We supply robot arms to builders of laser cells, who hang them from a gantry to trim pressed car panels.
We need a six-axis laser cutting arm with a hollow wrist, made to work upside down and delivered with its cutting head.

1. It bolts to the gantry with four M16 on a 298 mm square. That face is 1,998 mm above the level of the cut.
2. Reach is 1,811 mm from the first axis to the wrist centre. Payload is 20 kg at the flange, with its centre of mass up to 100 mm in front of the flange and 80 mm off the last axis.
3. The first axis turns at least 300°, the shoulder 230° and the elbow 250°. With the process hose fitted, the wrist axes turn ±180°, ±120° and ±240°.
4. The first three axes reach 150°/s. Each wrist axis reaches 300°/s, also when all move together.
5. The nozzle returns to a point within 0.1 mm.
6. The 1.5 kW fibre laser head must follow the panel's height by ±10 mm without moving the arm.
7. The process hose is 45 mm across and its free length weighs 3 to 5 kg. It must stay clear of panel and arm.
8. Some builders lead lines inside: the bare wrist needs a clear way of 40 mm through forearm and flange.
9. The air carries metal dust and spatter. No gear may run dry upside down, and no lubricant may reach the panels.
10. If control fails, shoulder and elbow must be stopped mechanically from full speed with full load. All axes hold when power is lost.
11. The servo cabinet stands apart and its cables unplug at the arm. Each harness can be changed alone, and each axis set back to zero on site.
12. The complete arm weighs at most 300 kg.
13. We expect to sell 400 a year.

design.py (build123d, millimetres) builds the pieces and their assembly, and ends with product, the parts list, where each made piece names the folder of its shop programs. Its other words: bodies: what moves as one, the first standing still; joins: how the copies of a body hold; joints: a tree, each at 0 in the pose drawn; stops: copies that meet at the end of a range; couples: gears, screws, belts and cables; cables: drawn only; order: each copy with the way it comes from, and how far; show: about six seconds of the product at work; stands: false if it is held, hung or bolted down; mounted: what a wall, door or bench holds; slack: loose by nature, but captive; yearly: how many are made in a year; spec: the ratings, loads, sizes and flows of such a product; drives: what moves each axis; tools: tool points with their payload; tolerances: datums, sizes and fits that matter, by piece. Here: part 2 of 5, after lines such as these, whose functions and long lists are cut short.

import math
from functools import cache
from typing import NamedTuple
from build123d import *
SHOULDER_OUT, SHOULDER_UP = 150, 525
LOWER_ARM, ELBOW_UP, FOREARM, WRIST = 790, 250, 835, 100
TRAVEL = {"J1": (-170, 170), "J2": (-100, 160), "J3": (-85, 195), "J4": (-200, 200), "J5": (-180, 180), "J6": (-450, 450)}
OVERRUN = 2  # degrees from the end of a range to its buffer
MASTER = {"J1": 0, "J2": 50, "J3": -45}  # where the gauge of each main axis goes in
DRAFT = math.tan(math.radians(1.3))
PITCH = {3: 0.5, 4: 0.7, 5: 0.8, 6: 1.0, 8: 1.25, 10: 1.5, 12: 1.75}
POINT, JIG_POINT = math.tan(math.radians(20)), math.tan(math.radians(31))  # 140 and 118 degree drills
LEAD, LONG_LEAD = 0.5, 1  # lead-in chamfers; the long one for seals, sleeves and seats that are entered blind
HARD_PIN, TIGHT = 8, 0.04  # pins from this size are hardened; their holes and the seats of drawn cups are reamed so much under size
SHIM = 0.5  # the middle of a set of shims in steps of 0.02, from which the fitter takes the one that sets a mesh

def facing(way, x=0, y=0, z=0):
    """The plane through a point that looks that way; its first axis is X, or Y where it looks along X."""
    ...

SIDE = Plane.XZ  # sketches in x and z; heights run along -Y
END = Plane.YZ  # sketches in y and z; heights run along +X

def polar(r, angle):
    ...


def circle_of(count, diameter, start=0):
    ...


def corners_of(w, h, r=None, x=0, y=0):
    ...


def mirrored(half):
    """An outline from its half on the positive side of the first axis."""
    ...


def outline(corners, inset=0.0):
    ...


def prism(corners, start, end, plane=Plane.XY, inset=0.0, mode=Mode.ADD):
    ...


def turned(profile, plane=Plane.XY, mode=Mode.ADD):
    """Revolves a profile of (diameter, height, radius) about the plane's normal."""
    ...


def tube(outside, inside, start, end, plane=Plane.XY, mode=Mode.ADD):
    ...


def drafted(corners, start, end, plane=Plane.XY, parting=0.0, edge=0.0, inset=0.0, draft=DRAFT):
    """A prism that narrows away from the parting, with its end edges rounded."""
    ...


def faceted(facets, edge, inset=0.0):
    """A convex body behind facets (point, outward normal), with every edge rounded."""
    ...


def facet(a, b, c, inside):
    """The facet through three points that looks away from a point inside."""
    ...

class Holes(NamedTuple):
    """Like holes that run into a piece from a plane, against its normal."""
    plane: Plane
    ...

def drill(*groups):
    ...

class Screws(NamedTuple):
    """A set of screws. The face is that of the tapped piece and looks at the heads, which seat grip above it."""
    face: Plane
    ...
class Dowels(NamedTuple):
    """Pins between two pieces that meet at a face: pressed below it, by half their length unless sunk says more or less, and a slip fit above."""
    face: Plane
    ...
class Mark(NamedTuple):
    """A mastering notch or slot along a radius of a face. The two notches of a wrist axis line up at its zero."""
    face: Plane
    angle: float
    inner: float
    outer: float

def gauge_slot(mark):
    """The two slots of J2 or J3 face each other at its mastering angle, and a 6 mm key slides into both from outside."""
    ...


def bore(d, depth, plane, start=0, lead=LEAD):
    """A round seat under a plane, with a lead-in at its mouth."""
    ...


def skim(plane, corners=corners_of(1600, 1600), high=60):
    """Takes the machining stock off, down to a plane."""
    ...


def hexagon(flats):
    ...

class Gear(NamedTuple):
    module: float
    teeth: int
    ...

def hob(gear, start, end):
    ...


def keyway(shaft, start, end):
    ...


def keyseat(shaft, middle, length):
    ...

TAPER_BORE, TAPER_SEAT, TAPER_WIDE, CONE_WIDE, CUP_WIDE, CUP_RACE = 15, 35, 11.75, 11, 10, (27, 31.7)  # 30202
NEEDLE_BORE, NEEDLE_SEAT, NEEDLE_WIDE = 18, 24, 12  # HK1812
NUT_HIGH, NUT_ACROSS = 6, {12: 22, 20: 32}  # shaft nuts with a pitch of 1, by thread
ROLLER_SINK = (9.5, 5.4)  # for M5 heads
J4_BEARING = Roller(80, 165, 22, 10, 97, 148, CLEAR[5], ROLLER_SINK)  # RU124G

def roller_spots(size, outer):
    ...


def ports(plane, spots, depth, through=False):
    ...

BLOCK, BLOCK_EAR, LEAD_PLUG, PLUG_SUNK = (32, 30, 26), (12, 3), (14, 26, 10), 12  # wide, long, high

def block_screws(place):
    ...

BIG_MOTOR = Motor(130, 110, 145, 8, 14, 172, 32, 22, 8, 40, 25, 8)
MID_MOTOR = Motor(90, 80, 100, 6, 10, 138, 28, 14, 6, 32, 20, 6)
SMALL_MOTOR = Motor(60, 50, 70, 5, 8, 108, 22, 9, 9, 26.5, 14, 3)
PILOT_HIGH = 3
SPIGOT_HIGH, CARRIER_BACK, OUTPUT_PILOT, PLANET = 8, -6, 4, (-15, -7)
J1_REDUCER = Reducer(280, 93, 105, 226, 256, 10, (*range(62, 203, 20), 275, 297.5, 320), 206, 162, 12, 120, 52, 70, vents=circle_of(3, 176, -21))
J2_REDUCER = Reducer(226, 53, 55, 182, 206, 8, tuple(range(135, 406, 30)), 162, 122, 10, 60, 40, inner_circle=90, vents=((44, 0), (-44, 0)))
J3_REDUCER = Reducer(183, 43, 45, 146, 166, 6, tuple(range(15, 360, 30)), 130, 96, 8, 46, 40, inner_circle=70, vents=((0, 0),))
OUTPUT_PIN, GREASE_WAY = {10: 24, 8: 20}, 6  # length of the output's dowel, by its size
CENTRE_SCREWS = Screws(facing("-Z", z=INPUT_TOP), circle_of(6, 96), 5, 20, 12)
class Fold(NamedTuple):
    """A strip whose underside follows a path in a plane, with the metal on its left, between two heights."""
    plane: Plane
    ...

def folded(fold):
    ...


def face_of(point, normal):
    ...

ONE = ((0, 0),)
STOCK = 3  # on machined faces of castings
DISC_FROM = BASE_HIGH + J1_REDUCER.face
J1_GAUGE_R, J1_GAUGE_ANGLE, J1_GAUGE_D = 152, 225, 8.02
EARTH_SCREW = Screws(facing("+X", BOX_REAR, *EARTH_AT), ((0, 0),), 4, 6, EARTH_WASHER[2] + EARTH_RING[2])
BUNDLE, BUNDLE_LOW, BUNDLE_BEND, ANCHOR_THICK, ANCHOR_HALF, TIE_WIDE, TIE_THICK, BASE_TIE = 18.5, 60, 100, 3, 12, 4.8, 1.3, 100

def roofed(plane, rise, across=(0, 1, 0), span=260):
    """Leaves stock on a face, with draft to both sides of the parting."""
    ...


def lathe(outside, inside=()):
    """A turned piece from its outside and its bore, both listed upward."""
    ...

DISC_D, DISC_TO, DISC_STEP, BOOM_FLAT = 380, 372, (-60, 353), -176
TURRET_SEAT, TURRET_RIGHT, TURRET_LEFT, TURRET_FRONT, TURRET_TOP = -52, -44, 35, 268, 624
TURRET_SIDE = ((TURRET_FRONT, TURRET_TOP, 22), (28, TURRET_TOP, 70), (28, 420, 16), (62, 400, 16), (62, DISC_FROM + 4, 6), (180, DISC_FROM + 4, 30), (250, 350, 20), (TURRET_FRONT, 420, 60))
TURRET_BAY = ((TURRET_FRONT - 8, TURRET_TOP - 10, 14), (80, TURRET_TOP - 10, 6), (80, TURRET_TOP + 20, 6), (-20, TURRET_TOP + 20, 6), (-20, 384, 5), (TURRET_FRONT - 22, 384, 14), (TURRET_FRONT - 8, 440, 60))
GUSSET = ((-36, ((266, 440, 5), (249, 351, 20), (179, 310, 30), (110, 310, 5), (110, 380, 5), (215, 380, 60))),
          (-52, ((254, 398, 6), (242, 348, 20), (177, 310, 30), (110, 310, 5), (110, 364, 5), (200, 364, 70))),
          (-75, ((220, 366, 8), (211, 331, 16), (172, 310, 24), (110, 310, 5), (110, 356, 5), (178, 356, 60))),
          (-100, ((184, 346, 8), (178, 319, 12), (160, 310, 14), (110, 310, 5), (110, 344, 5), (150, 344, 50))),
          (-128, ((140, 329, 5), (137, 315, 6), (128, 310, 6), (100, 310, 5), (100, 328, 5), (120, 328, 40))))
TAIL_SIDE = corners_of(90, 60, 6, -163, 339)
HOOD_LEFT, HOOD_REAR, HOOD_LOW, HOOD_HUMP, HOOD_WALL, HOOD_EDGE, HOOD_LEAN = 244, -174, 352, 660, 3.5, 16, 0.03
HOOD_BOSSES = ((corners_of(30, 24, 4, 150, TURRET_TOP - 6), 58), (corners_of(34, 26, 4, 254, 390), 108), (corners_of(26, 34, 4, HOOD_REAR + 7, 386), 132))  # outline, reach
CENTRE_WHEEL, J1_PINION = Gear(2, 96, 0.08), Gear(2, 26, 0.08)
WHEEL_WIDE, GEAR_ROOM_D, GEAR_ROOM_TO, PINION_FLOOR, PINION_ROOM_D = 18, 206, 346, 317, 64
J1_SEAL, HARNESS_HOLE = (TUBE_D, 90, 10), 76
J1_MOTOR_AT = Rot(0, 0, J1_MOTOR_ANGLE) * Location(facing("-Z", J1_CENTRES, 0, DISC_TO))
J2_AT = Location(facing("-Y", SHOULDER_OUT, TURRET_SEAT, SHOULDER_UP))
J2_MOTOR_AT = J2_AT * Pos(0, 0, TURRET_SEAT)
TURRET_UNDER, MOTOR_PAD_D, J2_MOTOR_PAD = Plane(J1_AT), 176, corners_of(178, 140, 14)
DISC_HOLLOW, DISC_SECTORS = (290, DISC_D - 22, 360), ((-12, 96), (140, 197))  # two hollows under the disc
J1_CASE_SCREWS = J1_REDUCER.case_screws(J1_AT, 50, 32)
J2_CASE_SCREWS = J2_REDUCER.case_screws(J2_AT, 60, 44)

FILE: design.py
J1_MOTOR_SCREWS, J2_MOTOR_SCREWS = BIG_MOTOR.screws(J1_MOTOR_AT, 25), BIG_MOTOR.screws(J2_MOTOR_AT, 25)
J1_CASE_HOLES, J2_CASE_HOLES = J1_CASE_SCREWS.passing(DISC_TO + 8 - DISC_FROM), J2_CASE_SCREWS.passing(3 - TURRET_SEAT)
TURRET_JACKS = Holes(TURRET_UNDER, tuple(polar(J1_REDUCER.case_circle / 2, a) for a in (72, 132, 192, 308.75)), 8, DISC_TO + 8 - DISC_FROM, "tap", True, pitch=PITCH[8])  # to push it off the reducer
BOOM_SEAT, BOOM_SPAN = facing("-Y", y=BOOM_FLAT), 80
OUTRIGGER_SCREWS = Screws(BOOM_SEAT, corners_of(BOOM_SPAN, 0, y=320)[:2], 10, 90, 70)
# Past the ends of J2 and J3, polyurethane pads on the flanks of a lug of the lower arm meet a stop
# Pads are renewed after a blow at full speed.
PADS = {"J2": (45, 28, 30), "J3": (32, 26, 24)}  # long, wide and thick
STOP_TO_LUG = {joint: 180 - OVERRUN - (TRAVEL[joint][1] - TRAVEL[joint][0]) / 2 for joint in PADS}  # degrees between their middles when they meet
J2_LUG_HALF, J2_STOP_TOP, J2_STOP_MIDDLE, J2_STOP_ANGLE = 14, -102, -78, 270 - sum(TRAVEL["J2"]) / 2
J2_LUG_ROOM = ((0, 0), (322, 0), (356, 32), (0, 32))  # diameter, and height over the shoulder's cheek


def stop_corner(reach, side):
    """A point on a flank of J2's stop, which is cast on the turret: there the pad's face ends up, that far along the stop's middle line."""
    cos, sin = polar(1, STOP_TO_LUG["J2"] - J2_LUG_HALF)
    point = Vector(reach, side * (reach * sin - PADS["J2"][2]) / cos).rotate(Axis.Z, J2_STOP_ANGLE)
    return SHOULDER_OUT + point.X, SHOULDER_UP + point.Y, 6


J2_STOP = (stop_corner(178, 1), stop_corner(122, 1), stop_corner(122, -1), stop_corner(144, -1), (100, 388, 20), (100, 330, 6))
J1_DOG = Holes(facing("-X", TAIL_SIDE[1][0]), ((24, -336), (-24, -336)), 12, 20, "tap", pitch=PITCH[12])  # for the dog of the optional J1 stop
RIM_THREADS = tuple(Holes(face_of((*polar(DISC_D / 2, a), z), (*polar(1, a), 0)), ONE, d, 12, "tap", through, pitch=PITCH[d])  # for the user's hose clamps
                    for a, z, d, through in ((117, 325, 6, False), (88, 340, 8, True), (80, 325, 6, True)))
TURRET_GAUGE = Holes(TURRET_UNDER, (polar(J1_GAUGE_R, -J1_GAUGE_ANGLE),), J1_GAUGE_D, DISC_STEP[1] - DISC_FROM + 1, "ream", True)
TURRET_SLOT = Mark(facing("-Y", SHOULDER_OUT, TURRET_RIGHT, SHOULDER_UP), 90 - MASTER["J2"], 119, 155)
# The cable post stands behind the J1 axis, and carries the upper tie, the sockets of the arm harness and its earth screws
CABLE_POST_AT, UPPER_TIE, POST_OFF, POST_SPAN = Rot(0, 0, 180) * Pos(0, 0, DISC_TO), 192, 36, (-22, 50)
POST_TOP, POST_MIDDLE = UPPER_TIE + 16, sum(POST_SPAN) / 2
CABLE_POST = Fold(SIDE, ((BUNDLE, POST_TOP), (BUNDLE, UPPER_TIE - 18), (POST_OFF, UPPER_TIE - 42), (POST_OFF, 0), (66, 0)), ANCHOR_THICK, -POST_SPAN[1], -POST_SPAN[0])
POST_SCREWS = Screws(Plane.XY, corners_of(0, 44, None, 57, POST_MIDDLE)[1:3], 4, 10, ANCHOR_THICK)
POST_FACE, POST_HEAD = (facing("+X", x + ANCHOR_THICK) for x in (POST_OFF, BUNDLE))
POST_SLOTS = tuple(corners_of(5, TIE_WIDE + 4, 0.5, k * (ANCHOR_HALF + 2.5), UPPER_TIE + TIE_WIDE / 2) for k in (1, -1))
POST_BLOCKS = tuple(POST_FACE.location * Pos(POST_MIDDLE + k * (BLOCK[0] / 2 + 1), 102) for k in (-1, 1))
POST_EARTHS = tuple(EARTH_SCREW._replace(face=Plane(face.location * Pos(u, v) * Rot(0, 0, turn))) for face, u, v, turn in ((POST_HEAD, 38, UPPER_TIE, 90), (POST_FACE, POST_MIDDLE, 76, -90)))
POST_TAPS = tuple(screws.tapped(ANCHOR_THICK) for screws in (*POST_EARTHS, *map(block_screws, POST_BLOCKS)))
POST_SEAT, TURRET_POST_TAPS = corners_of(50, POST_SPAN[1] - POST_SPAN[0] + 12, 6, 45, POST_MIDDLE), POST_SCREWS._replace(face=Plane(CABLE_POST_AT)).tapped()
J1_INLET = ports(Plane.XY.offset(DISC_TO + 8), ((-82, -46),), DISC_TO + 8 - GEAR_ROOM_TO, True)._replace(sink=(18, 10))  # for grease
J2_PORTS = ports(facing("+Y", SHOULDER_OUT, 0, SHOULDER_UP), ((76, 0), (-76, 0)), -TURRET_SEAT - SPIGOT_HIGH - 1, True)  # for grease


def hood_facets():
    inside, rim = (0, 100, 500), TURRET_LEFT
    return {"left": ((0, HOOD_LEFT, 0), (0, 1, 0)), "right": ((0, -20, 0), (0, -1, 0)), "under": ((0, rim, HOOD_LOW), (0, HOOD_LEAN, -1)), "rear": ((HOOD_REAR, rim, 0), (-1, HOOD_LEAN, 0)),
            "rear corner": facet((-100, HOOD_LEFT, 400), (-100, HOOD_LEFT, 600), (HOOD_REAR + 3, 146, 500), inside),
            "front": ((TURRET_FRONT + 1, rim, 0), (1, HOOD_LEAN, 0)), "top": ((0, rim, TURRET_TOP + 1), (0, HOOD_LEAN, 1)), "chin": ((TURRET_FRONT + 1, rim, 420), (4, 4 * HOOD_LEAN, -1)),
            "front corner": facet((135, HOOD_LEFT, HOOD_LOW), (TURRET_FRONT, HOOD_LEFT, 415), (255, 170, HOOD_LOW), inside),
            "hump": ((0, rim, HOOD_HUMP), (0, HOOD_LEAN, 1)), "ramp": ((5, rim, HOOD_HUMP), (1, 2 * HOOD_LEAN, 1.6)), "hump end": ((90, 0, 0), (1, 0, 0)), "hump side": ((0, HOOD_LEFT, TURRET_TOP + 4), (0, 1, 1.6))}


@cache
def hood_body(inset=0.0):
    """The turret's motor box: a long low body and a taller one over the J1 motor."""
    facets = list(hood_facets().values())
    return faceted(facets[:9], HOOD_EDGE, inset).fuse(faceted(facets[:5] + facets[9:], HOOD_EDGE, inset)).clean()


def on_facet(point, normal, near, wall):
    """The plane under a cover's wall at the place nearest to a point."""
    normal = Vector(normal).normalized()
    return face_of(Vector(near) - normal * ((Vector(near) - Vector(point)).dot(normal) + wall), normal)


HOOD_SCREWS = [Screws(on_facet(*hood_facets()[name], near, HOOD_WALL), ONE, 5, 10, HOOD_WALL, "ISO7380")
               for name, near in (("top", (150, 48, TURRET_TOP)), ("chin", (259, 98, 389)), ("rear", (HOOD_REAR, 122, 388)))]
HOOD_DRAIN = Holes(on_facet(*hood_facets()["hump"], (-104, 92, HOOD_HUMP), 0), ONE, 7, HOOD_WALL, through=True)
GUARD_THICK, GUARD_TIES = 4, (60, 20, 36)  # holes for cable ties, along the first and the second leg
GUARD_FACE = on_facet(*hood_facets()["rear"], (HOOD_REAR, 52, 390), HOOD_WALL)
GUARD_PLANE = Plane(GUARD_FACE.origin, x_dir=-GUARD_FACE.z_dir, z_dir=Vector(0, 0, 1).cross(GUARD_FACE.z_dir))
GUARD = Fold(GUARD_PLANE, ((0, -10), (0, 108), (30, 190), (56, 190)), GUARD_THICK, -42, 42)
GUARD_SCREWS = Screws(Plane(GUARD_FACE.origin, x_dir=GUARD_PLANE.z_dir, z_dir=GUARD_FACE.z_dir), ((-24, 0), (24, 0)), 5, 12, GUARD_THICK)
_, (SLANT_FROM, SLANT_WAY, _), _ = GUARD.legs()
GUARD_SLANT = Plane(GUARD_PLANE.from_local_coords(SLANT_FROM), x_dir=GUARD_PLANE.z_dir, z_dir=GUARD_PLANE.from_local_coords((-SLANT_WAY.Y, SLANT_WAY.X)) - GUARD_PLANE.origin)
GUARD_HOLES = (GUARD_SCREWS.passing(), GUARD_SCREWS.passing()._replace(spots=((-22, GUARD_TIES[0]), (22, GUARD_TIES[0])), d=9),
               Holes(GUARD_SLANT.offset(GUARD_THICK), tuple((0, v) for v in GUARD_TIES[1:]), 6, GUARD_THICK, through=True))


@cache
def turret_pattern():
    step, low = DISC_STEP
    with BuildPart() as part:
        turned([(0, DISC_FROM - 10), (DISC_D, DISC_FROM - 10), (DISC_D, DISC_TO + 10), (0, DISC_TO + 10)])
        prism(((0, DISC_TO + 7), (200, DISC_TO + 7 - 200 * DRAFT), (200, 400), (-200, 400), (-200, low - 3), (step - 14, low, 10), (step, DISC_TO + 5, 10)), -200, 200, END, mode=Mode.SUBTRACT)
        relief = turned([(DISC_D - 58, low + 6), (DISC_D + 8, low - 30), (DISC_D + 8, low + 6)], mode=Mode.PRIVATE)  # for the arm at the end of its swing
        add(relief.split(facing("-Y", y=step - 30)), mode=Mode.SUBTRACT)
        turned(J2_LUG_ROOM, facing("-Y", SHOULDER_OUT, TURRET_RIGHT + 1, SHOULDER_UP), Mode.SUBTRACT)
        roofed(TURRET_UNDER, 5.8)
        split(bisect_by=facing("+Y", y=BOOM_FLAT - STOCK))
        add(drafted(TAIL_SIDE, -85, 60, SIDE, edge=4))
        add(drafted(TURRET_SIDE, -TURRET_LEFT, -TURRET_RIGHT, SIDE, edge=3) - drafted(TURRET_BAY, -60, -2, SIDE, parting=-60, edge=4, inset=-1))
        turned([(0, 0), (J2_REDUCER.outside + 5, 0), (J2_REDUCER.outside + 2, STOCK - TURRET_SEAT), (0, STOCK - TURRET_SEAT)], facing("-Y", SHOULDER_OUT, 0, SHOULDER_UP))
        add(Solid.make_loft([SIDE.offset(-y) * outline(corners).outer_wire() for y, corners in GUSSET]))
        add(drafted(J2_STOP, 0, -J2_STOP_TOP, SIDE, edge=4, inset=DRAFT * J2_STOP_MIDDLE))
        for corners, reach in HOOD_BOSSES:
            add(drafted(corners, -reach, 0, SIDE, edge=1) & hood_body(HOOD_WALL))
    return part.part


@cache
def turret_room():
    with BuildPart() as part:
        turned([(0, DISC_FROM - 12), (GEAR_ROOM_D, DISC_FROM - 12), (GEAR_ROOM_D, GEAR_ROOM_TO, 3), (HARNESS_HOLE, GEAR_ROOM_TO), (HARNESS_HOLE, DISC_TO + 12), (0, DISC_TO + 12)])
        tube(PINION_ROOM_D - 8, 0, PINION_FLOOR + 4 - DISC_TO, 14, J1_MOTOR_SCREWS.face)
        tube(PINION_ROOM_D - 8, 0, TURRET_SEAT - 10, 10, J2_MOTOR_SCREWS.face)
        inner, outer, roof = DISC_HOLLOW
        for start, end in DISC_SECTORS:
            section = outline(((inner / 2, DISC_FROM - 12), (outer / 2, DISC_FROM - 12), (outer / 2, roof, 6), (inner / 2, roof, 6)))
            revolve(Rot(0, 0, start) * (SIDE * section), Axis.Z, end - start)
    return part.part


def make_turret():
    motor_1, motor_2 = J1_MOTOR_SCREWS.face, J2_MOTOR_SCREWS.face
    with BuildPart() as part:
        add(turret_pattern())
        add(turret_room(), mode=Mode.SUBTRACT)
        for plane in (TURRET_UNDER, BOOM_SEAT):
            skim(plane)
        tube(J2_REDUCER.outside + 10, 0, 0, 10, Plane(J2_AT), Mode.SUBTRACT)
        bore(J1_REDUCER.spigot, SPIGOT_HIGH + 1, TURRET_UNDER)
        bore(J1_SEAL[1], GEAR_ROOM_TO + J1_SEAL[2] + 1 - DISC_FROM, TURRET_UNDER, GEAR_ROOM_TO - DISC_FROM, LONG_LEAD)
        bore(J2_REDUCER.spigot, SPIGOT_HIGH + 1, Plane(J2_AT))
        tube(J2_REDUCER.output + 4, 0, PLANET[0] - 3, 0, Plane(J2_AT), Mode.SUBTRACT)
        tube(MOTOR_PAD_D, 0, 0, 10, motor_1, Mode.SUBTRACT)
        skim(motor_2, J2_MOTOR_PAD, 10)
        for face in (motor_1, motor_2):
            bore(BIG_MOTOR.pilot, PILOT_HIGH + 1, face)
        tube(PINION_ROOM_D, 0, PINION_FLOOR - DISC_TO, 0, motor_1, Mode.SUBTRACT)
        tube(PINION_ROOM_D, 0, TURRET_SEAT, 0, motor_2, Mode.SUBTRACT)
        drill(J1_CASE_HOLES, J2_CASE_HOLES, J1_MOTOR_SCREWS.tapped(), J2_MOTOR_SCREWS.tapped(), OUTRIGGER_SCREWS.tapped(), TURRET_GAUGE, TURRET_JACKS, J1_INLET, J2_PORTS)
        skim(TURRET_POST_TAPS.plane, POST_SEAT, 10)
        drill(GUARD_SCREWS.tapped(), *(screws.tapped() for screws in HOOD_SCREWS), J1_DOG, TURRET_POST_TAPS, *RIM_THREADS)
        gauge_slot(TURRET_SLOT)
    return part.part


def make_cable_post():
    with BuildPart() as part:
        folded(CABLE_POST)
        for cut in POST_SLOTS:
            prism(cut, -ANCHOR_THICK, 0, POST_HEAD, mode=Mode.SUBTRACT)
        drill(POST_SCREWS.passing(), *POST_TAPS)
    return part.part


def hood_gaps():
    """What is left open: round the turret's disc, and at the rear for the harness."""
    with BuildPart() as gaps:
        turned([(0, 300), (DISC_D + 6, 300), (DISC_D + 6, DISC_TO + 12), (0, DISC_TO + 12)])
        prism(((-260, 100), (HOOD_REAR + 14, 106, 10), (-88, TURRET_LEFT - 2), (-88, -60), (-260, -60)), 300, 700)
    return gaps.part


HOOD_PARTING = facing("+Y", y=TURRET_LEFT + 0.5)


def hood_moulding():
    with BuildPart() as part:
        add(hood_body())
        split(bisect_by=HOOD_PARTING)
        add([hood_body(HOOD_WALL), hood_gaps()], mode=Mode.SUBTRACT)
    return part.part


def make_hood():
    with BuildPart() as part:
        add(hood_moulding())
        drill(HOOD_DRAIN, *(screws.passing() for screws in HOOD_SCREWS))
    return part.part


def make_harness_guard():
    with BuildPart() as part:
        folded(GUARD)
        drill(*GUARD_HOLES)
    return part.part


WHEEL_OUTSIDE = ((CENTRE_WHEEL.tip - 1, 0), (CENTRE_WHEEL.tip, LEAD), (CENTRE_WHEEL.tip, WHEEL_WIDE - LEAD), (CENTRE_WHEEL.tip - 1, WHEEL_WIDE))
WHEEL_INSIDE = ((85.02, 0), (84.02, LEAD), (84.02, CENTRE_SCREWS.grip), (160, CENTRE_SCREWS.grip), (166, WHEEL_WIDE))
WHEEL_HOLES = CENTRE_SCREWS._replace(face=Plane.XY).passing()


def make_centre_wheel():
    with BuildPart() as part:
        lathe(WHEEL_OUTSIDE, WHEEL_INSIDE)
        drill(WHEEL_HOLES)
        hob(CENTRE_WHEEL, 0, WHEEL_WIDE)
    return part.part


class Pinion(NamedTuple):
    """A spur gear on a keyed shaft: hub from z = 0, then the teeth, with a recess at their end."""
    gear: Gear
    shaft: int
    hub: float
    teeth_from: float
    long: float
    recess: tuple = ()

    @property
    def outside(self):
        tip = self.gear.tip
        return ((self.hub, 0), (self.hub, self.teeth_from), (tip, self.teeth_from), (tip, self.long - 0.3), (tip - 0.6, self.long))

    @property
    def inside(self):
        d = self.shaft + 0.01
        wide, deep = self.recess or (d, 0)
        return ((d + 0.6, 0), (d, 0.3), (d, self.long - deep), *(((wide, self.long - deep), (wide, self.long)) if deep else ()))


def make_pinion(p):
    with BuildPart() as part:
        lathe(p.outside, p.inside)
        keyway(p.shaft, 0, p.long)
        hob(p.gear, p.teeth_from, p.long)
    return part.part


BIG_PINION = Pinion(J1_PINION, BIG_MOTOR.shaft, 42, 21, 43, (32, 10.5))
BIG_WASHER, SMALL_WASHER = (24, 8.4, 2), (12, 3.2, 1)


def end_screw(m, pinion, washer, length):
    seat = m.shoulder + pinion.long - (pinion.recess[1] if pinion.recess else 0)
    return Screws(Plane.XY.offset(m.tip), ONE, m.end_screw, length, seat + washer[2] - m.tip)


BIG_END_SCREW = end_screw(BIG_MOTOR, BIG_PINION, BIG_WASHER, 16)


def pad_screws(joint, face=Plane.XY):
    return Screws(face, corners_of(PADS[joint][0] / 2, 0)[:2], 5, 12, 4)


@cache
def make_buffer(joint):
    """The steel plate that it is bonded to is drawn as one with it"""
    long, wide, thick = PADS[joint]
    with BuildPart() as part:
        prism(corners_of(long, wide, 2), 0, thick)
        drill(pad_screws(joint).passing(thick))
    return part.part


# ---------------------------------------------------------------- boom and balancer
# An outrigger on the turret's flat holds the boom outboard of the lower arm, whose duct passes it by 19 mm, so that J2 has its whole range.
# On the flat itself the boom would need a limit in the controller at +75 degrees
OUTRIGGER_LONG, OUTRIGGER_WIDE, OUTRIGGER_THICK, OUTRIGGER_LIP = 120, 110, 30, (30, 357)  # the lip's thickness and its lower edge
BOOM_Y, BOOM_LEG, BOOM_THICK, BOOM_FROM, BOOM_TO, BOOM_TOP = BOOM_FLAT - OUTRIGGER_LONG, 45, 4, -150, 1040, 317
BOOM_FACE = facing("-Y", y=BOOM_Y)
BOOM_SCREWS = Screws(BOOM_FACE, corners_of(BOOM_SPAN, 0, y=344)[:2], 10, 25, BOOM_THICK + 2)
OUTRIGGER_PLAN = corners_of(OUTRIGGER_WIDE, OUTRIGGER_LONG, 3, y=BOOM_FLAT - OUTRIGGER_LONG / 2)
OUTRIGGER_WINDOW = corners_of(48, 64, 11, y=BOOM_FLAT - 46)
OUTRIGGER_STEP = Plane.XY.offset(DISC_FROM + OUTRIGGER_THICK)
BOOM_SECTION = tuple((BOOM_Y - out, BOOM_TOP + down) for out, down in ((0, 0), (BOOM_LEG, 0), (BOOM_LEG, BOOM_THICK), (BOOM_THICK, BOOM_THICK), (BOOM_THICK, BOOM_LEG), (0, BOOM_LEG)))
HOOK_AT, HOOK_HOLE, HOOK_WIRE, HOOK_R, HOOK_MOUTH = (1005, 347), 13, 6, 14, (70, 120)  # the mouth in degrees from the top
BOOM_HOLES = (BOOM_SCREWS.passing(BOOM_THICK), Holes(BOOM_FACE.offset(BOOM_THICK), ((-108, 343), HOOK_AT), HOOK_HOLE, BOOM_THICK, through=True))
HOOK_Y = BOOM_Y - BOOM_THICK / 2
HOOK_TOP = (HOOK_HOLE - HOOK_WIRE) / 2 - 0.2  # where the wire lies in the hole
BALANCER_AT = Pos(HOOK_AT[0], HOOK_Y, HOOK_AT[1])
BALANCER_SIDE = tuple((x, z, r) for z, x, r in mirrored(((34, 26, 12), (92, 82, 45), (192, 52, 14), (214, 30, 8))))
BALANCER_THICK, BALANCER_DRUM, BALANCER_OUT = 62, 118, 226


def make_outrigger():
    lip, low = OUTRIGGER_LIP
    with BuildPart() as part:
        prism(OUTRIGGER_PLAN, DISC_FROM, low)
        skim(OUTRIGGER_STEP, corners_of(2 * OUTRIGGER_WIDE, OUTRIGGER_LONG, y=BOOM_Y + lip + OUTRIGGER_LONG / 2))
        prism(OUTRIGGER_WINDOW, DISC_FROM, low, mode=Mode.SUBTRACT)
        drill(OUTRIGGER_SCREWS.passing(OUTRIGGER_LONG), BOOM_SCREWS.tapped())
    return part.part


def make_boom():
    """Rolled angle 45 x 45 x 4."""
    with BuildPart() as part:
        prism(BOOM_SECTION, BOOM_FROM, BOOM_TO, END)
        drill(*BOOM_HOLES)
    return part.part


def make_balancer():
    """Spring balancer on its swivel hook, with the boom's hole at the origin. The hook's spring latch isn't drawn"""
    half = BALANCER_THICK / 2
    with BuildPart() as part:
        add(drafted(BALANCER_SIDE, -half + 8, half - 8, SIDE, edge=7, draft=0.06))
        for way in ("+Y", "-Y"):
            turned([(0, 0), (112, 0), (104, half - 3, 6), (44, half - 1), (40, half + 3, 2), (0, half + 3)], facing(way, z=BALANCER_DRUM))
        tube(16, 0, 200, BALANCER_OUT)
        tube(12, 0, HOOK_TOP + 2 * HOOK_R - 1, 40)
        centre = Axis((0, 0, HOOK_TOP + HOOK_R), (1, 0, 0))
        with BuildSketch(SIDE, mode=Mode.PRIVATE) as wire, Locations((0, HOOK_TOP)):
            Circle(HOOK_WIRE / 2)
        revolve(wire.sketch.face().rotate(centre, HOOK_MOUTH[1]), centre, 360 + HOOK_MOUTH[0] - HOOK_MOUTH[1])
    return part.part


# ================================================================ lower arm
HUB_2, HUB_3, BEAM_HALF = 108, 85, 61  # radii of the hubs, half the width of the beam
ARM_SEAT, ARM_INNER, ARM_OUTER, FACE_2, FACE_3 = TURRET_SEAT - J2_REDUCER.face, -150, -246, -184, -198
CRANK_2, CRANK_3, ARM_WALL, SEAT_WALL = 240, 635, 10, 28
ARM_WINDOWS = ((195, 50), (385, 44), (575, 40))  # place along the arm, diameter
ARM_DRAINS = Holes(facing("-Y", y=ARM_OUTER), tuple((x, z) for z, _ in ARM_WINDOWS for x in (-10, 10)), 6.6, 32, through=True)  # under the duct
SCOOPS = ((0, 170, FACE_2), (LOWER_ARM, 128, FACE_3))  # place, diameter, floor
ELBOW_SEAT = ARM_SEAT + J3_REDUCER.face
J2_ON_ARM, J3_AT = Location(facing("-Y", y=TURRET_SEAT)), Location(facing("-Y", y=ELBOW_SEAT))
J3_ON_ARM = Pos(0, 0, LOWER_ARM) * J3_AT
J2_OUTPUT_SCREWS, J3_OUTPUT_SCREWS = J2_REDUCER.output_screws(J2_ON_ARM, 70), J3_REDUCER.output_screws(J3_ON_ARM, 60)
J2_DOWELS, J3_DOWELS = (r.output_dowels(place, OUTPUT_PIN[r.output_screw]) for r, place in ((J2_REDUCER, J2_ON_ARM), (J3_REDUCER, J3_ON_ARM)))
ARM_PORTS = (ports(facing("-Y", y=FACE_2), J2_REDUCER.vents, 12), ports(facing("-Y", 0, FACE_3, LOWER_ARM), J3_REDUCER.vents, 12))  # grease outlets of the two reducers
ARM_WAYS, WAY_BOSS = tuple(Holes(port.plane, port.spots, 8, ARM_SEAT - port.plane.origin.Y, through=True) for port in ARM_PORTS), 22
HUB_EYE = Holes(facing("-Y", y=FACE_2), ((48, -50),), 8, 12, "tap", sink=(22, 2), pitch=PITCH[8])  # seat and thread for a mastering fixture
FLANK_RIB = corners_of(44, 7, 3, -146, 53)
LUG_FOOT, LUG_STOCK = -130, 3  # the tops are faced: the arm lies on them while its outer side is milled


class Lug(NamedTuple):
    """A lug on the lower arm's inner side, beside a reducer, with a pad on each flank and a mastering slot in its top."""
    joint: str
    axis: float
    way: int  # along the arm, from that axis
    inner: float
    outer: float
    top: float
    half: float  # degrees from its middle to a flank

    @property
    def edge(self):
        return self.axis + self.way * self.inner

    @property
    def slot(self):
        return Mark(facing("+Y", 0, self.top, self.axis), -90 * self.way, self.inner - 4, self.outer + 4)

    def sector(self):
        """Its flanks lie on radii."""
        left, middle, right = (Vector(x, self.axis + self.way * z) for a in (-self.half, 0, self.half) for z, x in [polar(self.outer, a)])
        return SIDE * Face(Wire([Edge.make_line((0, self.axis), left), Edge.make_three_point_arc(left, middle, right), Edge.make_line(right, (0, self.axis))]))

    def screws(self):
        """Those of the pad on the +X flank, and of the other."""
        (long, wide, _), (cos, sin) = PADS[self.joint], polar(1, self.half)
        r = self.outer - wide / 2 - 0.5
        return [pad_screws(self.joint, Plane((k * r * sin, self.top - 1 - long / 2, self.axis + self.way * r * cos), x_dir=(0, 1, 0), z_dir=(k * cos, 0, -self.way * sin))) for k in (1, -1)]


PEG_R, PEG_D = 118, 35  # J3's stop is a round steel peg on the elbow casing
J3_LUG_HALF = STOP_TO_LUG["J3"] - math.degrees(math.asin((PEG_D / 2 + PADS["J3"][2]) / PEG_R))
LUGS = (Lug("J2", 0, 1, 116, 152, -54, J2_LUG_HALF), Lug("J3", LOWER_ARM, -1, 95, 125, -68, J3_LUG_HALF))
PAD_TAPS = tuple(screws.tapped() for lug in LUGS for screws in lug.screws())
SEAT_CUTS = ((-150, LUGS[0].edge - 2), (LUGS[1].edge + 2, 920))  # how far the two seats are faced along the arm
DUCT_TOP, DUCT_HALF, DUCT_FROM, DUCT_TO, DUCT_THICK, DUCT_SPACER = -270.5, 43, 165, 718, 1.5, (10, 5.3, 25)
DUCT_SEAT = DUCT_TOP + DUCT_THICK + DUCT_SPACER[2]
DUCT_WASHER = (10, 5.3, 1.2)  # serrated, to bond the duct to the arm
DUCT_SCREWS = Screws(facing("-Y", y=DUCT_SEAT), corners_of(64, 390, y=455), 5, 35, DUCT_SEAT - DUCT_TOP + DUCT_WASHER[2])
DUCT_SEATS = DUCT_SCREWS.tapped(ARM_WALL)._replace(plane=DUCT_SCREWS.face.offset(3), depth=ARM_WALL + 4, sink=(14, 3))
DUCT = Fold(Plane.XY, ((-DUCT_HALF, ARM_OUTER - 2), (-DUCT_HALF, DUCT_TOP), (DUCT_HALF, DUCT_TOP), (DUCT_HALF, ARM_OUTER - 2)), DUCT_THICK, DUCT_FROM, DUCT_TO)
# Five cable ties hold the harness to the duct between its two loops. Each goes through a pair of slots, and lies outside on the bridge between them.
DUCT_TIES, TIE_BRIDGE, TIE_SLOT = (196, 230, 318, 610, 690), 34, (3, 6)
DUCT_SLOTS = tuple(corners_of(*TIE_SLOT, 0.5, k * (TIE_BRIDGE + TIE_SLOT[0]) / 2, z) for z in DUCT_TIES for k in (1, -1))
DUCT_MIDDLE, ARM_BUNDLE = (DUCT_TOP + DUCT_THICK + ARM_OUTER) / 2, 9.5  # where the harness lies, and its radius
TRIM_LONG, TRIM_WALL, TRIM_DEEP = 76, 1.5, 8  # on both ends of the duct
ARM_EARTH = EARTH_SCREW._replace(face=Plane((-18, ARM_OUTER + 18 * DRAFT, 300), x_dir=(0, 0, -1), z_dir=(-DRAFT, -1, 0)), length=10)


def hub_corner(radius, reach, half=BEAM_HALF):
    """Half width of the corner whose rounding is a hub, with flanks that run on to a beam."""
    lean = math.asin(radius / math.hypot(half, reach)) - math.atan2(half, reach)
    return radius * math.tan(math.pi / 4 + lean / 2)


ARM_SIDE = tuple((x, z, r) for z, x, r in mirrored(((-HUB_2, hub_corner(HUB_2, CRANK_2), HUB_2), (CRANK_2, BEAM_HALF, 150), (CRANK_3, BEAM_HALF, 150),
                                                    (LOWER_ARM + HUB_3, hub_corner(HUB_3, LOWER_ARM - CRANK_3), HUB_3))))
ARM_FRONT = ((ARM_SEAT + 6, -150), (ARM_SEAT + 6, 112, 40), (ARM_INNER, CRANK_2 - 15, 60), (ARM_INNER, CRANK_3 - 10, 50), (ARM_SEAT + 6, LOWER_ARM - 88, 25), (ARM_SEAT + 6, 920),
             (FACE_3 - 4, 920), (FACE_3 - 4, LOWER_ARM - 15, 60), (ARM_OUTER, CRANK_3 + 40, 80), (ARM_OUTER, CRANK_2 - 15, 80), (FACE_2 - 4, 35, 80), (FACE_2 - 4, -150))
ARM_HOLLOW = ((ARM_SEAT - SEAT_WALL, -150), (ARM_SEAT - SEAT_WALL, 150, 40), (ARM_INNER - ARM_WALL, CRANK_2 - 15, 40), (ARM_INNER - ARM_WALL, CRANK_3 - 5, 40), (ARM_SEAT - SEAT_WALL, LOWER_ARM - 105, 25),
              (ARM_SEAT - SEAT_WALL, 920), (FACE_3 + 18, 920), (FACE_3 + 18, LOWER_ARM - 76, 20), (ARM_OUTER + ARM_WALL, CRANK_3 + 30, 30), (ARM_OUTER + ARM_WALL, CRANK_2 - 10, 40), (FACE_2 + 18, 96, 20), (FACE_2 + 18, -150))


@cache
def arm_pattern():
    """The cranked lower arm: what its side view and its front view have in common."""
    rim = outline(ARM_SIDE).outer_wire()
    on_rim = lambda e: all(rim.distance_to((p.X, p.Z, 0)) < 0.01 for p in (e @ 0.3, e @ 0.7)) and abs((e % 0.5).Y) < 0.99
    with BuildPart() as part:
        prism(ARM_SIDE, 50, 300, SIDE)
        add(drafted(ARM_FRONT, -130, 130, END), mode=Mode.INTERSECT)
        fillet([e for e in part.edges() if on_rim(e) and (e @ 0.5).Y < FACE_2 + 5], 14)
        fillet([e for e in part.edges() if on_rim(e) and (e @ 0.5).Y > ARM_INNER - 5], 4)
        for lug in LUGS:
            bar = ((lug.top + LUG_STOCK, lug.edge, 2), (lug.top + LUG_STOCK, lug.edge + 50 * lug.way, 2), (LUG_FOOT, lug.edge + 50 * lug.way, 2), (LUG_FOOT, lug.edge, 2))
            add(drafted(bar, -70, 70, END) & Solid.extrude(lug.sector(), (0, LUG_FOOT, 0)))
        add(drafted(FLANK_RIB, 80, HUB_2 - 5, END, parting=80, edge=1))
    return part.part

@cache
def arm_room():
    with BuildPart() as part:
        prism(ARM_SIDE, 50, 300, SIDE, ARM_WALL + 1)
        add(drafted(ARM_HOLLOW, -130, 130, END), mode=Mode.INTERSECT)
        for z, d in ARM_WINDOWS:
            tube(d, 0, -180, ARM_SEAT - 5, facing("+Y", z=z))
        for ways in ARM_WAYS:
            for spot in ways.spots:
                tube(WAY_BOSS, 0, -ways.depth, 0, Plane(ways.plane.location * Pos(*spot)), Mode.SUBTRACT)
    return part.part


def make_lower_arm():
    with BuildPart() as part:
        add(arm_pattern())
        add(arm_room(), mode=Mode.SUBTRACT)
        for start, end in SEAT_CUTS:
            skim(facing("+Y", y=ARM_SEAT), corners_of(400, end - start, y=-(start + end) / 2))
        for lug in LUGS:
            skim(facing("+Y", 0, lug.top, lug.edge), corners_of(200, 120))
        for z, d, floor in SCOOPS:
            tube(d, 0, 0, 80, facing("-Y", 0, floor, z), Mode.SUBTRACT)
        for screws, reducer in ((J2_OUTPUT_SCREWS, J2_REDUCER), (J3_OUTPUT_SCREWS, J3_REDUCER)):
            bore(reducer.pilot, OUTPUT_PILOT + 1, screws.face)
            drill(screws.tapped(SEAT_WALL + 3))
        drill(J2_DOWELS.below(), J3_DOWELS.below(), *ARM_PORTS, *ARM_WAYS, HUB_EYE, DUCT_SEATS, ARM_DRAINS, ARM_EARTH.tapped(ARM_WALL), *PAD_TAPS)
        for lug in LUGS:
            gauge_slot(lug.slot)
    return part.part


DUCT_HOLES = DUCT_SCREWS.passing(DUCT_SEAT - DUCT_TOP, DUCT_SPACER[2])
TRIMS_AT = [Location(facing(way, 0, DUCT_TOP + DUCT_THICK / 2, z)) for way, z in (("-Z", DUCT_FROM), ("+Z", DUCT_TO))]


@cache
def make_edge_trim():
    """On a sheet whose edge lies along X; its lips are 0.1 tight."""
    thick = DUCT_THICK + 2 * TRIM_WALL
    with BuildPart() as part:
        prism(corners_of(thick, TRIM_DEEP + 2, 2, y=1 - TRIM_DEEP / 2), -TRIM_LONG / 2, TRIM_LONG / 2, END)
        prism(corners_of(DUCT_THICK - 0.1, 2 * TRIM_DEEP, y=-TRIM_DEEP), -TRIM_LONG, TRIM_LONG, END, mode=Mode.SUBTRACT)
    return part.part


def make_harness_duct():
    with BuildPart() as part:
        folded(DUCT)
        drill(DUCT_HOLES)
        for cut in DUCT_SLOTS:
            prism(cut, -DUCT_THICK, 0, DUCT_HOLES.plane, mode=Mode.SUBTRACT)
    return part.part


@cache
def make_duct_tie():
    """Round a harness that runs along Z, with the duct toward +X and the tie's head under it."""
    outside, half = DUCT_MIDDLE - DUCT_TOP, TIE_BRIDGE / 2
    inside = outside - DUCT_THICK
    loop = mirrored(((outside, half, 0), (inside, half, 0), (-ARM_BUNDLE, hub_corner(ARM_BUNDLE, inside, half), ARM_BUNDLE)))
    with BuildPart() as part:
        prism(loop, -TIE_WIDE / 2, TIE_WIDE / 2, inset=-TIE_THICK)
        prism(corners_of(8, 5, 1, inside / 2, half - 1), -TIE_WIDE / 2 - 1, TIE_WIDE / 2 + 1)
        prism(loop, -TIE_WIDE, TIE_WIDE, mode=Mode.SUBTRACT)
    return part.part


# ================================================================ the like drives of J4, J5 and J6
# A motor on a plate turns a spur pair; the wheel sits on the shaft of a hypoid pinion. Heights run from the motor's flange.
# A needle bearing carries the pinion's head, and two taper roller bearings, face to face, its thrust of 1.2 kN (3.5 kN peak) either way.
# A lock nut clamps wheel, spacer, cones and shim to the shaft's collar. The shim sets the pinion's depth, and a threaded ring the cups' preload.
MOTOR_GEAR, SHAFT_GEAR = Gear(1, 30), Gear(1, 32)
SPUR_CENTRES = MOTOR_GEAR.radius + SHAFT_GEAR.radius
PLATE_THICK, SPUR_ROOM, SPUR_ROOM_D, PLATE_HOLE = 14, 20, 37, 33
SHAFT_D, COLLAR, NUT_ROOM, SHAFT_WAY, HEAD_WAY, CAGE_ROOM = 12, (20, 5), (24, 8), 25, 20.5, (30, 2)
# The one-start head is 17.5 over its tips, so it passes its needle bearing and screws itself 2.5 deep into the ring's teeth.
# Head and ring are drawn up to their pitch faces, which touch; the addenda, which lie in each other's gaps, are left off
HEAD_TIP, ADDENDUM, DEDENDUM = 17.5, 1.25, 1.5
HEAD_PITCH = HEAD_TIP - 2 * ADDENDUM
MOUNTING = HEAD_PITCH / 2 + 0.02  # from the pinion's axis to the ring's pitch face
MOTOR_PINION, SHAFT_WHEEL = Pinion(MOTOR_GEAR, SMALL_MOTOR.shaft, 18, 8, 18), Pinion(SHAFT_GEAR, SHAFT_D, 20, 0.5, 13)
SHAFT_KEY, SHAFT_KEY_AT, WHEEL_END = 10, PLATE_THICK + SHAFT_WHEEL.long / 2, PLATE_THICK + SHAFT_WHEEL.long
SMALL_END_SCREW = end_screw(SMALL_MOTOR, MOTOR_PINION, SMALL_WASHER, 8)
SHAFT_TAIL, ROOM_END = PLATE_THICK - NUT_HIGH - 1, PLATE_THICK + SPUR_ROOM
ADJUSTER_D, ADJUSTER_PITCH, ADJUSTER_THREAD, ADJUSTER_LONG, ADJUSTER_BORE = 36, 1.0, 6.5, 8, 26
CUPS_FROM = ROOM_END + ADJUSTER_LONG
CUPS_TO = CUPS_FROM + 2 * TAPER_WIDE
CONES_FROM, CONES_TO = CUPS_FROM + TAPER_WIDE - CONE_WIDE, CUPS_TO - TAPER_WIDE + CONE_WIDE
SHAFT_SPACER, PINION_SHIM = (20, 15.4, CONES_FROM - WHEEL_END), (21, TAPER_BORE + 0.05, SHIM)
ADJUSTER_OUTSIDE = ((ADJUSTER_D - 1, 0), (ADJUSTER_D, LEAD), (ADJUSTER_D, ADJUSTER_THREAD - 0.7), (TAPER_SEAT - 0.4, ADJUSTER_THREAD), (TAPER_SEAT - 0.4, ADJUSTER_LONG))
ADJUSTER_INSIDE = ((ADJUSTER_BORE, 0), (ADJUSTER_BORE, ADJUSTER_LONG - CAGE_ROOM[1]), (CAGE_ROOM[0], ADJUSTER_LONG - CAGE_ROOM[1]), (CAGE_ROOM[0], ADJUSTER_LONG))
ADJUSTER_HOLES = Holes(facing("-Z"), circle_of(4, 30.5), 2.5, 3)  # for a pin spanner


class Drive(NamedTuple):
    plane: Plane  # the back of the plate; it looks along the shafts
    motor: tuple
    shaft: tuple
    bearing: float  # where the needle bearing begins
    head: tuple  # of the hypoid pinion: heights of heel and toe, and the lead of its thread
    hypoid: int
    offset: float

    @property
    def mesh(self):
        return math.degrees(math.atan2(self.shaft[1] - self.motor[1], self.shaft[0] - self.motor[0]))

    @property
    def motor_at(self):
        return self.plane.location * Pos(*self.motor)

    @property
    def rotor_at(self):
        return self.motor_at * Rot(0, 0, self.mesh)

    @property
    def shaft_at(self):
        return self.plane.location * Pos(*self.shaft) * Rot(0, 0, self.mesh + 180 + 180 / SHAFT_GEAR.teeth)

    @property
    def screws(self):
        return SMALL_MOTOR.screws(self.motor_at, 16)

    def room(self):
        """The pocket for the spur pair: two round ends on the line of centres."""
        half, (u, v), (p, q) = SPUR_ROOM_D / 2, self.motor, self.shaft
        along, across = polar(half, self.mesh), polar(half, self.mesh + 90)
        return tuple((x + i * along[0] + j * across[0], y + i * along[1] + j * across[1], half) for x, y, i, j in ((p, q, 1, -1), (p, q, 1, 1), (u, v, -1, 1), (u, v, -1, -1)))

    def seats(self):
        """The way of the pinion's shaft through the casting: thread, seat of the cups, room for their cage, way, seat of the needle bearing and way of the head.
        The way ends in its drill's cone, which leads the needle bearing into its seat."""
        face = Holes(self.plane.offset(ROOM_END), (self.shaft,), 0, 0, "flat").reversed()
        steps = ((TAPER_SEAT, CUPS_TO), (CAGE_ROOM[0], CUPS_TO + CAGE_ROOM[1]), (SHAFT_WAY, self.bearing - 1), (NEEDLE_SEAT - TIGHT, self.bearing + NEEDLE_WIDE), (HEAD_WAY, self.head[1]))
        cups, cage, way, needle, head = (face._replace(d=d, depth=end - ROOM_END) for d, end in steps)
        return face._replace(d=ADJUSTER_D, depth=ADJUSTER_THREAD + 0.5, kind="tap", pitch=ADJUSTER_PITCH), cups, cage, way._replace(kind="drill", point=JIG_POINT), needle, head


def drive_room(drive):
    prism(drive.room(), PLATE_THICK, ROOM_END, drive.plane, mode=Mode.SUBTRACT)
    drill(*drive.seats())


def drive_plate(drive):
    front = drive.plane.offset(PLATE_THICK).location * Pos(*drive.shaft)
    bore(SMALL_MOTOR.pilot, PILOT_HIGH + 0.5, drive.screws.face)
    bore(*NUT_ROOM, Plane(front))
    tube(PLATE_HOLE, 0, -PLATE_THICK, 0, drive.screws.face, Mode.SUBTRACT)
    drill(motor_taps(drive))


def motor_taps(drive):
    return drive.screws.tapped()._replace(depth=9)


def make_hypoid_pinion(drive):
    collar, step, journal, (heel, toe, lead), root = CONES_TO + SHIM, WHEEL_END + 1, drive.bearing + NEEDLE_WIDE + 1, drive.head, HEAD_PITCH - 2 * DEDENDUM
    with BuildPart() as part:
        lathe(((SHAFT_D - 1, SHAFT_TAIL), (SHAFT_D, SHAFT_TAIL + LEAD), (SHAFT_D, step), (TAPER_BORE - 1, step), (TAPER_BORE, step + LEAD), (TAPER_BORE, collar), (COLLAR[0], collar),
               (COLLAR[0], collar + COLLAR[1]), (NEEDLE_BORE, collar + COLLAR[1] + 2), (NEEDLE_BORE, journal), (HEAD_TIP, journal + 1), (HEAD_TIP, heel - 1), (HEAD_PITCH, heel), (HEAD_PITCH, toe)))
        for k in range(int((toe - heel) / lead)):
            gap = toe - (k + 0.5) * lead
            turned([(root, gap - lead / 8), (HEAD_PITCH, gap - lead / 4), (HEAD_PITCH, gap + lead / 4), (root, gap + lead / 8)], mode=Mode.SUBTRACT)
        keyseat(SHAFT_D, SHAFT_KEY_AT, SHAFT_KEY)
        prism(hexagon(5), SHAFT_TAIL, SHAFT_TAIL + 5, mode=Mode.SUBTRACT)  # to hold it against the nut
    return part.part


@cache
def make_adjusting_ring():
    with BuildPart() as part:
        lathe(ADJUSTER_OUTSIDE, ADJUSTER_INSIDE)
        drill(ADJUSTER_HOLES)
    return part.part


def hypoid_teeth(count, inside, outside, top):
    """The gaps of a bought hypoid ring gear under its pitch face, drawn straight"""
    gap = Solid.extrude(Pos(0, 0, top - DEDENDUM) * outline((polar(inside - 1, 0), polar(inside - 1, 150 / count), polar(outside + 1, 12 + 150 / count), polar(outside + 1, 12))), (0, 0, 3))
    add([gap.rotate(Axis.Z, 360 * k / count) for k in range(count)], mode=Mode.SUBTRACT)


# ================================================================ elbow
CASE_REAR, CASE_BEND, CASE_FRONT, CASE_FLATS, CASE_NOSE = 85, 178, 235, 214, 174
NECK_LOW, NECK_HALF, NECK_FRONT, ELBOW_LEFT, ELBOW_ROUND = 70, 95, 225, 8, 93
ELBOW_SIDE = ((-ELBOW_ROUND, -ELBOW_ROUND, ELBOW_ROUND), (118, -ELBOW_ROUND, 30), (130, 18, 20), (192, 74, 5), (192, 200, 5), (CASE_REAR + 4, 200, 5), (CASE_REAR + 4, 112, 20), (30, ELBOW_ROUND, 40), (-ELBOW_ROUND, ELBOW_ROUND, ELBOW_ROUND))
NECK_SIDE = ((CASE_REAR - 6, NECK_LOW - 5, 5), (NECK_FRONT + 2, NECK_LOW - 5, 5), (NECK_FRONT + 2, 132, 8), (200, 146, 10), (CASE_BEND + 12, 215, 6), (CASE_REAR - 6, 215, 6))
NECK_RIB = ((186, NECK_LOW, 5), (NECK_FRONT + 2, NECK_LOW, 5), *NECK_SIDE[2:5], (176, 215, 6))
NECK_POCKET = ((118, 108, 8), (184, 108, 8), (172, 150, 8), (118, 150, 8))
J4_REAR, J4_FRONT = facing("-X", CASE_REAR, 0, ELBOW_UP), facing("+X", CASE_FRONT, 0, ELBOW_UP)
REAR_BORE, SEAL_PLATE, RING_ROOM, J4_SEAT, J4_SEAL, SPINDLE_SEAL = 196, (116, 130), 170, 212, (110, 130, 12), (85, 105, 10)
SPINDLE_BORE, PIPE_D, PIPE_BORE, PIPE_TO, FUNNEL_D, REAR_THICK = 72, 55, 50, 308, 112, 4
J4_BEARING_AT = Location(facing("-X", J4_SEAT, 0, ELBOW_UP))
J4_OUTER_SCREWS = Screws(Plane(J4_BEARING_AT), roller_spots(J4_BEARING, True), 5, 25, J4_BEARING.wide - ROLLER_SINK[1])
SEAL_PLATE_AT = facing("-X", SEAL_PLATE[1], 0, ELBOW_UP)
SEAL_PLATE_RIM, COPPER_RING, WEAR_SLEEVE = 9, (8, 4.2, 1), (110.56, 109.86, 16.5)
SEAL_PLATE_SCREWS = Screws(SEAL_PLATE_AT, circle_of(4, 181, 45), 4, 16, SEAL_PLATE_RIM + COPPER_RING[2])
REAR_SCREWS = Screws(J4_REAR, tuple(polar(105, a) for a in (22.5, 157.5, 247.5, 292.5)), 5, 12, REAR_THICK, "ISO7380")
FUNNEL_SCREWS = Screws(J4_REAR, circle_of(4, 100, 45), 4, 10, REAR_THICK, "ISO7380")
J3_MOTOR_BEHIND = ELBOW_LEFT - 2 - ELBOW_SEAT
J3_MOTOR_AT = J3_AT * Pos(0, 0, -J3_MOTOR_BEHIND)
J3_CASE_SCREWS, J3_MOTOR_SCREWS, MID_PAD_D = J3_REDUCER.case_screws(J3_AT, 45, 33), MID_MOTOR.screws(J3_MOTOR_AT, 20), 124
J3_CASE_HOLES = J3_CASE_SCREWS.passing(ELBOW_LEFT - ELBOW_SEAT + 1)
NECK_FACE, J4_OFFSET = facing("-Z", z=NECK_LOW), 34
J4_DRIVE = Drive(Plane.XY.offset(NECK_LOW - PLATE_THICK), (158, J4_OFFSET + SPUR_CENTRES), (158, J4_OFFSET), 98, (124, 150, 5.8), 60, J4_OFFSET)
J4_PLATE = ((122, 10, 6), (200, 10, 6), (200, 97, 6), (122, 97, 6))
J4_PLATE_SCREWS = Screws(NECK_FACE, ((128, -21), (194, -21), (194, -86), (194, -53)), 5, 20, 9)
J4_PLATE_DOWELS = Dowels(NECK_FACE, ((129, -53), (194, -69)), 4, 12)
J4_RING_AT, J4_RING = J4_DRIVE.shaft[0] + MOUNTING, (110, 150)
ELBOW_FACE, HARNESS_IN = facing("-Y", y=ELBOW_SEAT), (103, 128)
ELBOW_HOLLOW = ((96, -78, 5), (108, -78, 5), (119, 22, 10), (182, 80, 8), (182, 145, 8), (96, 145, 8))
HARNESS_UP = Holes(NECK_FACE, ((104, -30),), 30, 100, "flat", True)  # a plug passes beside the three other leads, up or down
INLET_SCREWS = Screws(ELBOW_FACE, ((140, 112), (140, 144)), 5, 16, 6)
ELBOW_THREADS = tuple(Holes(ELBOW_FACE, (spot,), d, 10, "tap", pitch=PITCH[d]) for spot, d in (((128, 58), 8), ((102, 14), 5)))  # for the user's hose clamps
# The peg's shank is pressed into a boss that runs through the casing; a blow bends it with 310 MPa and presses its seat with 140
PEG_AT, PEG_HIGH, PEG_SHANK, PEG_SUNK, PEG_TIGHT, PEG_BOSS = ELBOW_FACE.location * Pos(*polar(PEG_R, 90 - sum(TRAVEL["J3"]) / 2)), 39, 32, 60, 0.06, 54
PEG_VENT = Holes(Plane(PEG_AT).offset(-PEG_SUNK - 1), ((0, -10),), 6, ELBOW_LEFT - ELBOW_SEAT - PEG_SUNK - 1, through=True)
PEG = ((PEG_SHANK - 1, -PEG_SUNK), (PEG_SHANK + PEG_TIGHT, 2 - PEG_SUNK), (PEG_SHANK + PEG_TIGHT, 0), (PEG_D, 0), (PEG_D, PEG_HIGH - 2), (PEG_D - 4, PEG_HIGH))
ELBOW_SLOT, ELBOW_MARK = Mark(ELBOW_FACE, 270 - MASTER["J3"], 96, 142), Mark(J4_FRONT, 90, 70, CASE_NOSE / 2 + 3)
J4_INLET = ports(facing("+Y", J4_DRIVE.motor[0], NECK_HALF, NECK_LOW + SPUR_ROOM / 2), ONE, 15, True)._replace(sink=(15, 1))  # grease goes in at the spur pair, and out at the ring gear
J4_PORT = ports(facing("+Y", 150, CASE_FLATS / 2 + 1, ELBOW_UP + 20), ONE, 30, True)._replace(sink=(22, 4))
J3_PORTS = ports(J3_MOTOR_SCREWS.face, ((0, 54), (0, -54)), J3_MOTOR_BEHIND - SPIGOT_HIGH - 1, True)
FLOOR_THICK, FLOOR_SCREWS = 2, Screws(NECK_FACE, ((100, -56), (100, -82)), 5, 10, 2)
CAP_LEFT, CAP_STEP, CAP_FRONT, CAP_BRIM, CAP_TOP, CAP_REAR, CAP_RIM, CAP_WALL, CAP_LEAN = 194, 128, 208, 246, -88, -92, 67.5, 3, 0.035
FLOOR = ((CAP_REAR, ELBOW_LEFT + 4, 3), (86, ELBOW_LEFT + 4, 3), (86, 47, 12), (118, 47, 3), (118, CAP_STEP, 3), (70, CAP_STEP, 6), (70, CAP_LEFT, 22), (CAP_REAR, CAP_LEFT, 22))
CAP_BOSSES = (corners_of(20, 20, 3, CAP_REAR + 12, 2), corners_of(20, 20, 3, 2, CAP_TOP + 8), corners_of(20, 20, 3, 38, CAP_TOP + 10))


def cap_facets():
    lean = CAP_LEAN
    rim = ((0, 0, CAP_RIM + 40), (0, 0, 1))
    drum = [((0, 0, CAP_TOP), (0, 0, -1)), ((CAP_REAR, 0, CAP_RIM), (-1, 0, -lean)), ((CAP_REAR + 6, 0, -30), (-1, 0, -1)), ((0, CAP_LEFT, CAP_RIM), (0, 1, -lean)),
            ((70, 0, CAP_RIM), (1, 0, -lean)), ((0, -40, CAP_RIM), (0, -1, -lean)), rim]
    box = [((0, 0, CAP_TOP + 3), (0, 0, -1)), ((CAP_FRONT, 0, CAP_RIM), (1, 0, -lean)), ((0, CAP_STEP, CAP_RIM), (0, 1, -lean)), ((0, ELBOW_SEAT - 3, CAP_RIM), (0, -1, -lean)), ((10, 0, 0), (-1, 0, -lean)), rim]
    brim = [((CAP_FRONT - 2, 0, 0), (1.25, 0, -1)), ((CAP_BRIM, 0, CAP_RIM), (1, 0, -lean)), ((0, CAP_STEP + 2, CAP_RIM), (0, 1, -lean)), ((0, ELBOW_SEAT - 5, CAP_RIM), (0, -1, -lean)), ((172, 0, 0), (-1, 0, -0.6)), rim]
    return drum, box, brim


@cache
def cap_body(inset=0.0):
    """The elbow's motor cover: a drum over the J3 motor and a brimmed box over the J4 motor."""
    drum, box, brim = (faceted(facets, edge, inset) for facets, edge in zip(cap_facets(), (24, 10, 7)))
    return drum.fuse(box, brim).clean()


CAP_SCREWS = [Screws(on_facet(*cap_facets()[0][k], near, CAP_WALL), ONE, 4, 10, CAP_WALL, "ISO7380") for k, near in ((1, (CAP_REAR, 19, 4)), (0, (2, 19, CAP_TOP)), (0, (38, 19, CAP_TOP)))]
CAP_PORTS = tuple(Holes(on_facet(*facets[2], (x, CAP_STEP, z), 0), ONE, 25, CAP_WALL, through=True) for facets, x, z in zip(cap_facets()[1:], (148, 180), (-8, 40)))  # for the user's air and signal lines
CAP_NOTCHES = tuple(((y - 9, CAP_RIM + 1), (y - 3, CAP_RIM - 7, 4), (y + 3, CAP_RIM - 7, 4), (y + 9, CAP_RIM + 1)) for y in (-40, 70))


@cache
def elbow_pattern():
    rear, nose = CASE_FLATS / 2, CASE_NOSE / 2
    flats = [polar(1, a) for a in (0, 45, 88.5, 91.5, 135, 180, 225, 268.5, 271.5, 315)]
    sides = [((CASE_BEND, rear * c, ELBOW_UP + rear * s), (taper, c, s)) for c, s in flats for taper in (0, (rear - nose) / (CASE_FRONT - CASE_BEND))]
    ends = [((x, 0, 0), (way, lean, 0)) for x, way in ((CASE_REAR - 6, -1), (CASE_FRONT + 5, 1)) for lean in (DRAFT, -DRAFT)]
    with BuildPart() as part:
        add(faceted(sides + ends, 4))
        add(drafted(NECK_SIDE, -NECK_HALF, 0, SIDE, edge=3.5))
        add(drafted(NECK_POCKET, -NECK_HALF - 5, -58, SIDE, parting=-NECK_HALF - 5, edge=4), mode=Mode.SUBTRACT)
        add(drafted(NECK_RIB, 0, NECK_HALF, SIDE, edge=2.5))
        add(drafted(ELBOW_SIDE, -ELBOW_LEFT, -ELBOW_SEAT + STOCK, SIDE, edge=2))
        for corners in CAP_BOSSES:
            add(drafted(corners, -28, 0, SIDE, edge=1) & cap_body(CAP_WALL))
    return part.part


@cache
def elbow_room():
    with BuildPart() as part:
        turned([(0, CASE_REAR - 10), (RING_ROOM, CASE_REAR - 10), (RING_ROOM, J4_SEAT - J4_BEARING.wide - 2, 3), (J4_BEARING.outside - 8, J4_SEAT - J4_BEARING.wide + 2), (J4_BEARING.outside - 8, J4_SEAT - 4, 3),
                (J4_SEAL[1] - 8, J4_SEAT - 4), (J4_SEAL[1] - 8, CASE_FRONT + 10), (0, CASE_FRONT + 10)], facing("+X", z=ELBOW_UP))
        turned([(0, -ELBOW_LEFT - 8), (MID_MOTOR.pilot - 6, -ELBOW_LEFT - 8), (MID_MOTOR.pilot - 6, -ELBOW_SEAT - 14), (J3_REDUCER.output - 4, -ELBOW_SEAT - 14, 3), (J3_REDUCER.output - 4, 8 - ELBOW_SEAT), (0, 8 - ELBOW_SEAT)], SIDE)
        prism(ELBOW_HOLLOW, 2, 42, SIDE)
        tube(PEG_BOSS, 0, ELBOW_SEAT, 0, Plane(PEG_AT), Mode.SUBTRACT)
        tube(PEG_SHANK - 2 * STOCK, 0, STOCK - PEG_SUNK, 30, Plane(PEG_AT))
        prism(corners_of(40, 38, 8, 196, 113), -8, 42, SIDE)
        prism(corners_of(34, 38, 8, 199, 113), -50, -8, SIDE)
        prism(corners_of(30, 26, 11, HARNESS_IN[0] + 7, HARNESS_IN[1]), -36, 8 - ELBOW_SEAT, SIDE)
        prism(corners_of(18, 44, 8, 106, 12), -ELBOW_LEFT - 8, 10, SIDE)
    return part.part


ELBOW_SEAT_CUT = ((-120, -120), (178, -120), (178, 160, 31.5), (-120, 160))
NECK_CUT = ((CASE_REAR - 8, -ELBOW_LEFT - 1), (NECK_FRONT + 10, -ELBOW_LEFT - 1), (NECK_FRONT + 10, -NECK_HALF - 5), (CASE_REAR - 8, -NECK_HALF - 5))
REAR_CUT = corners_of(250, 250)
J4_MOUTH, J4_LEAD = J4_BEARING.wide + 1, 1.5  # the bearing seat's lead-in, which runs out in the cored room
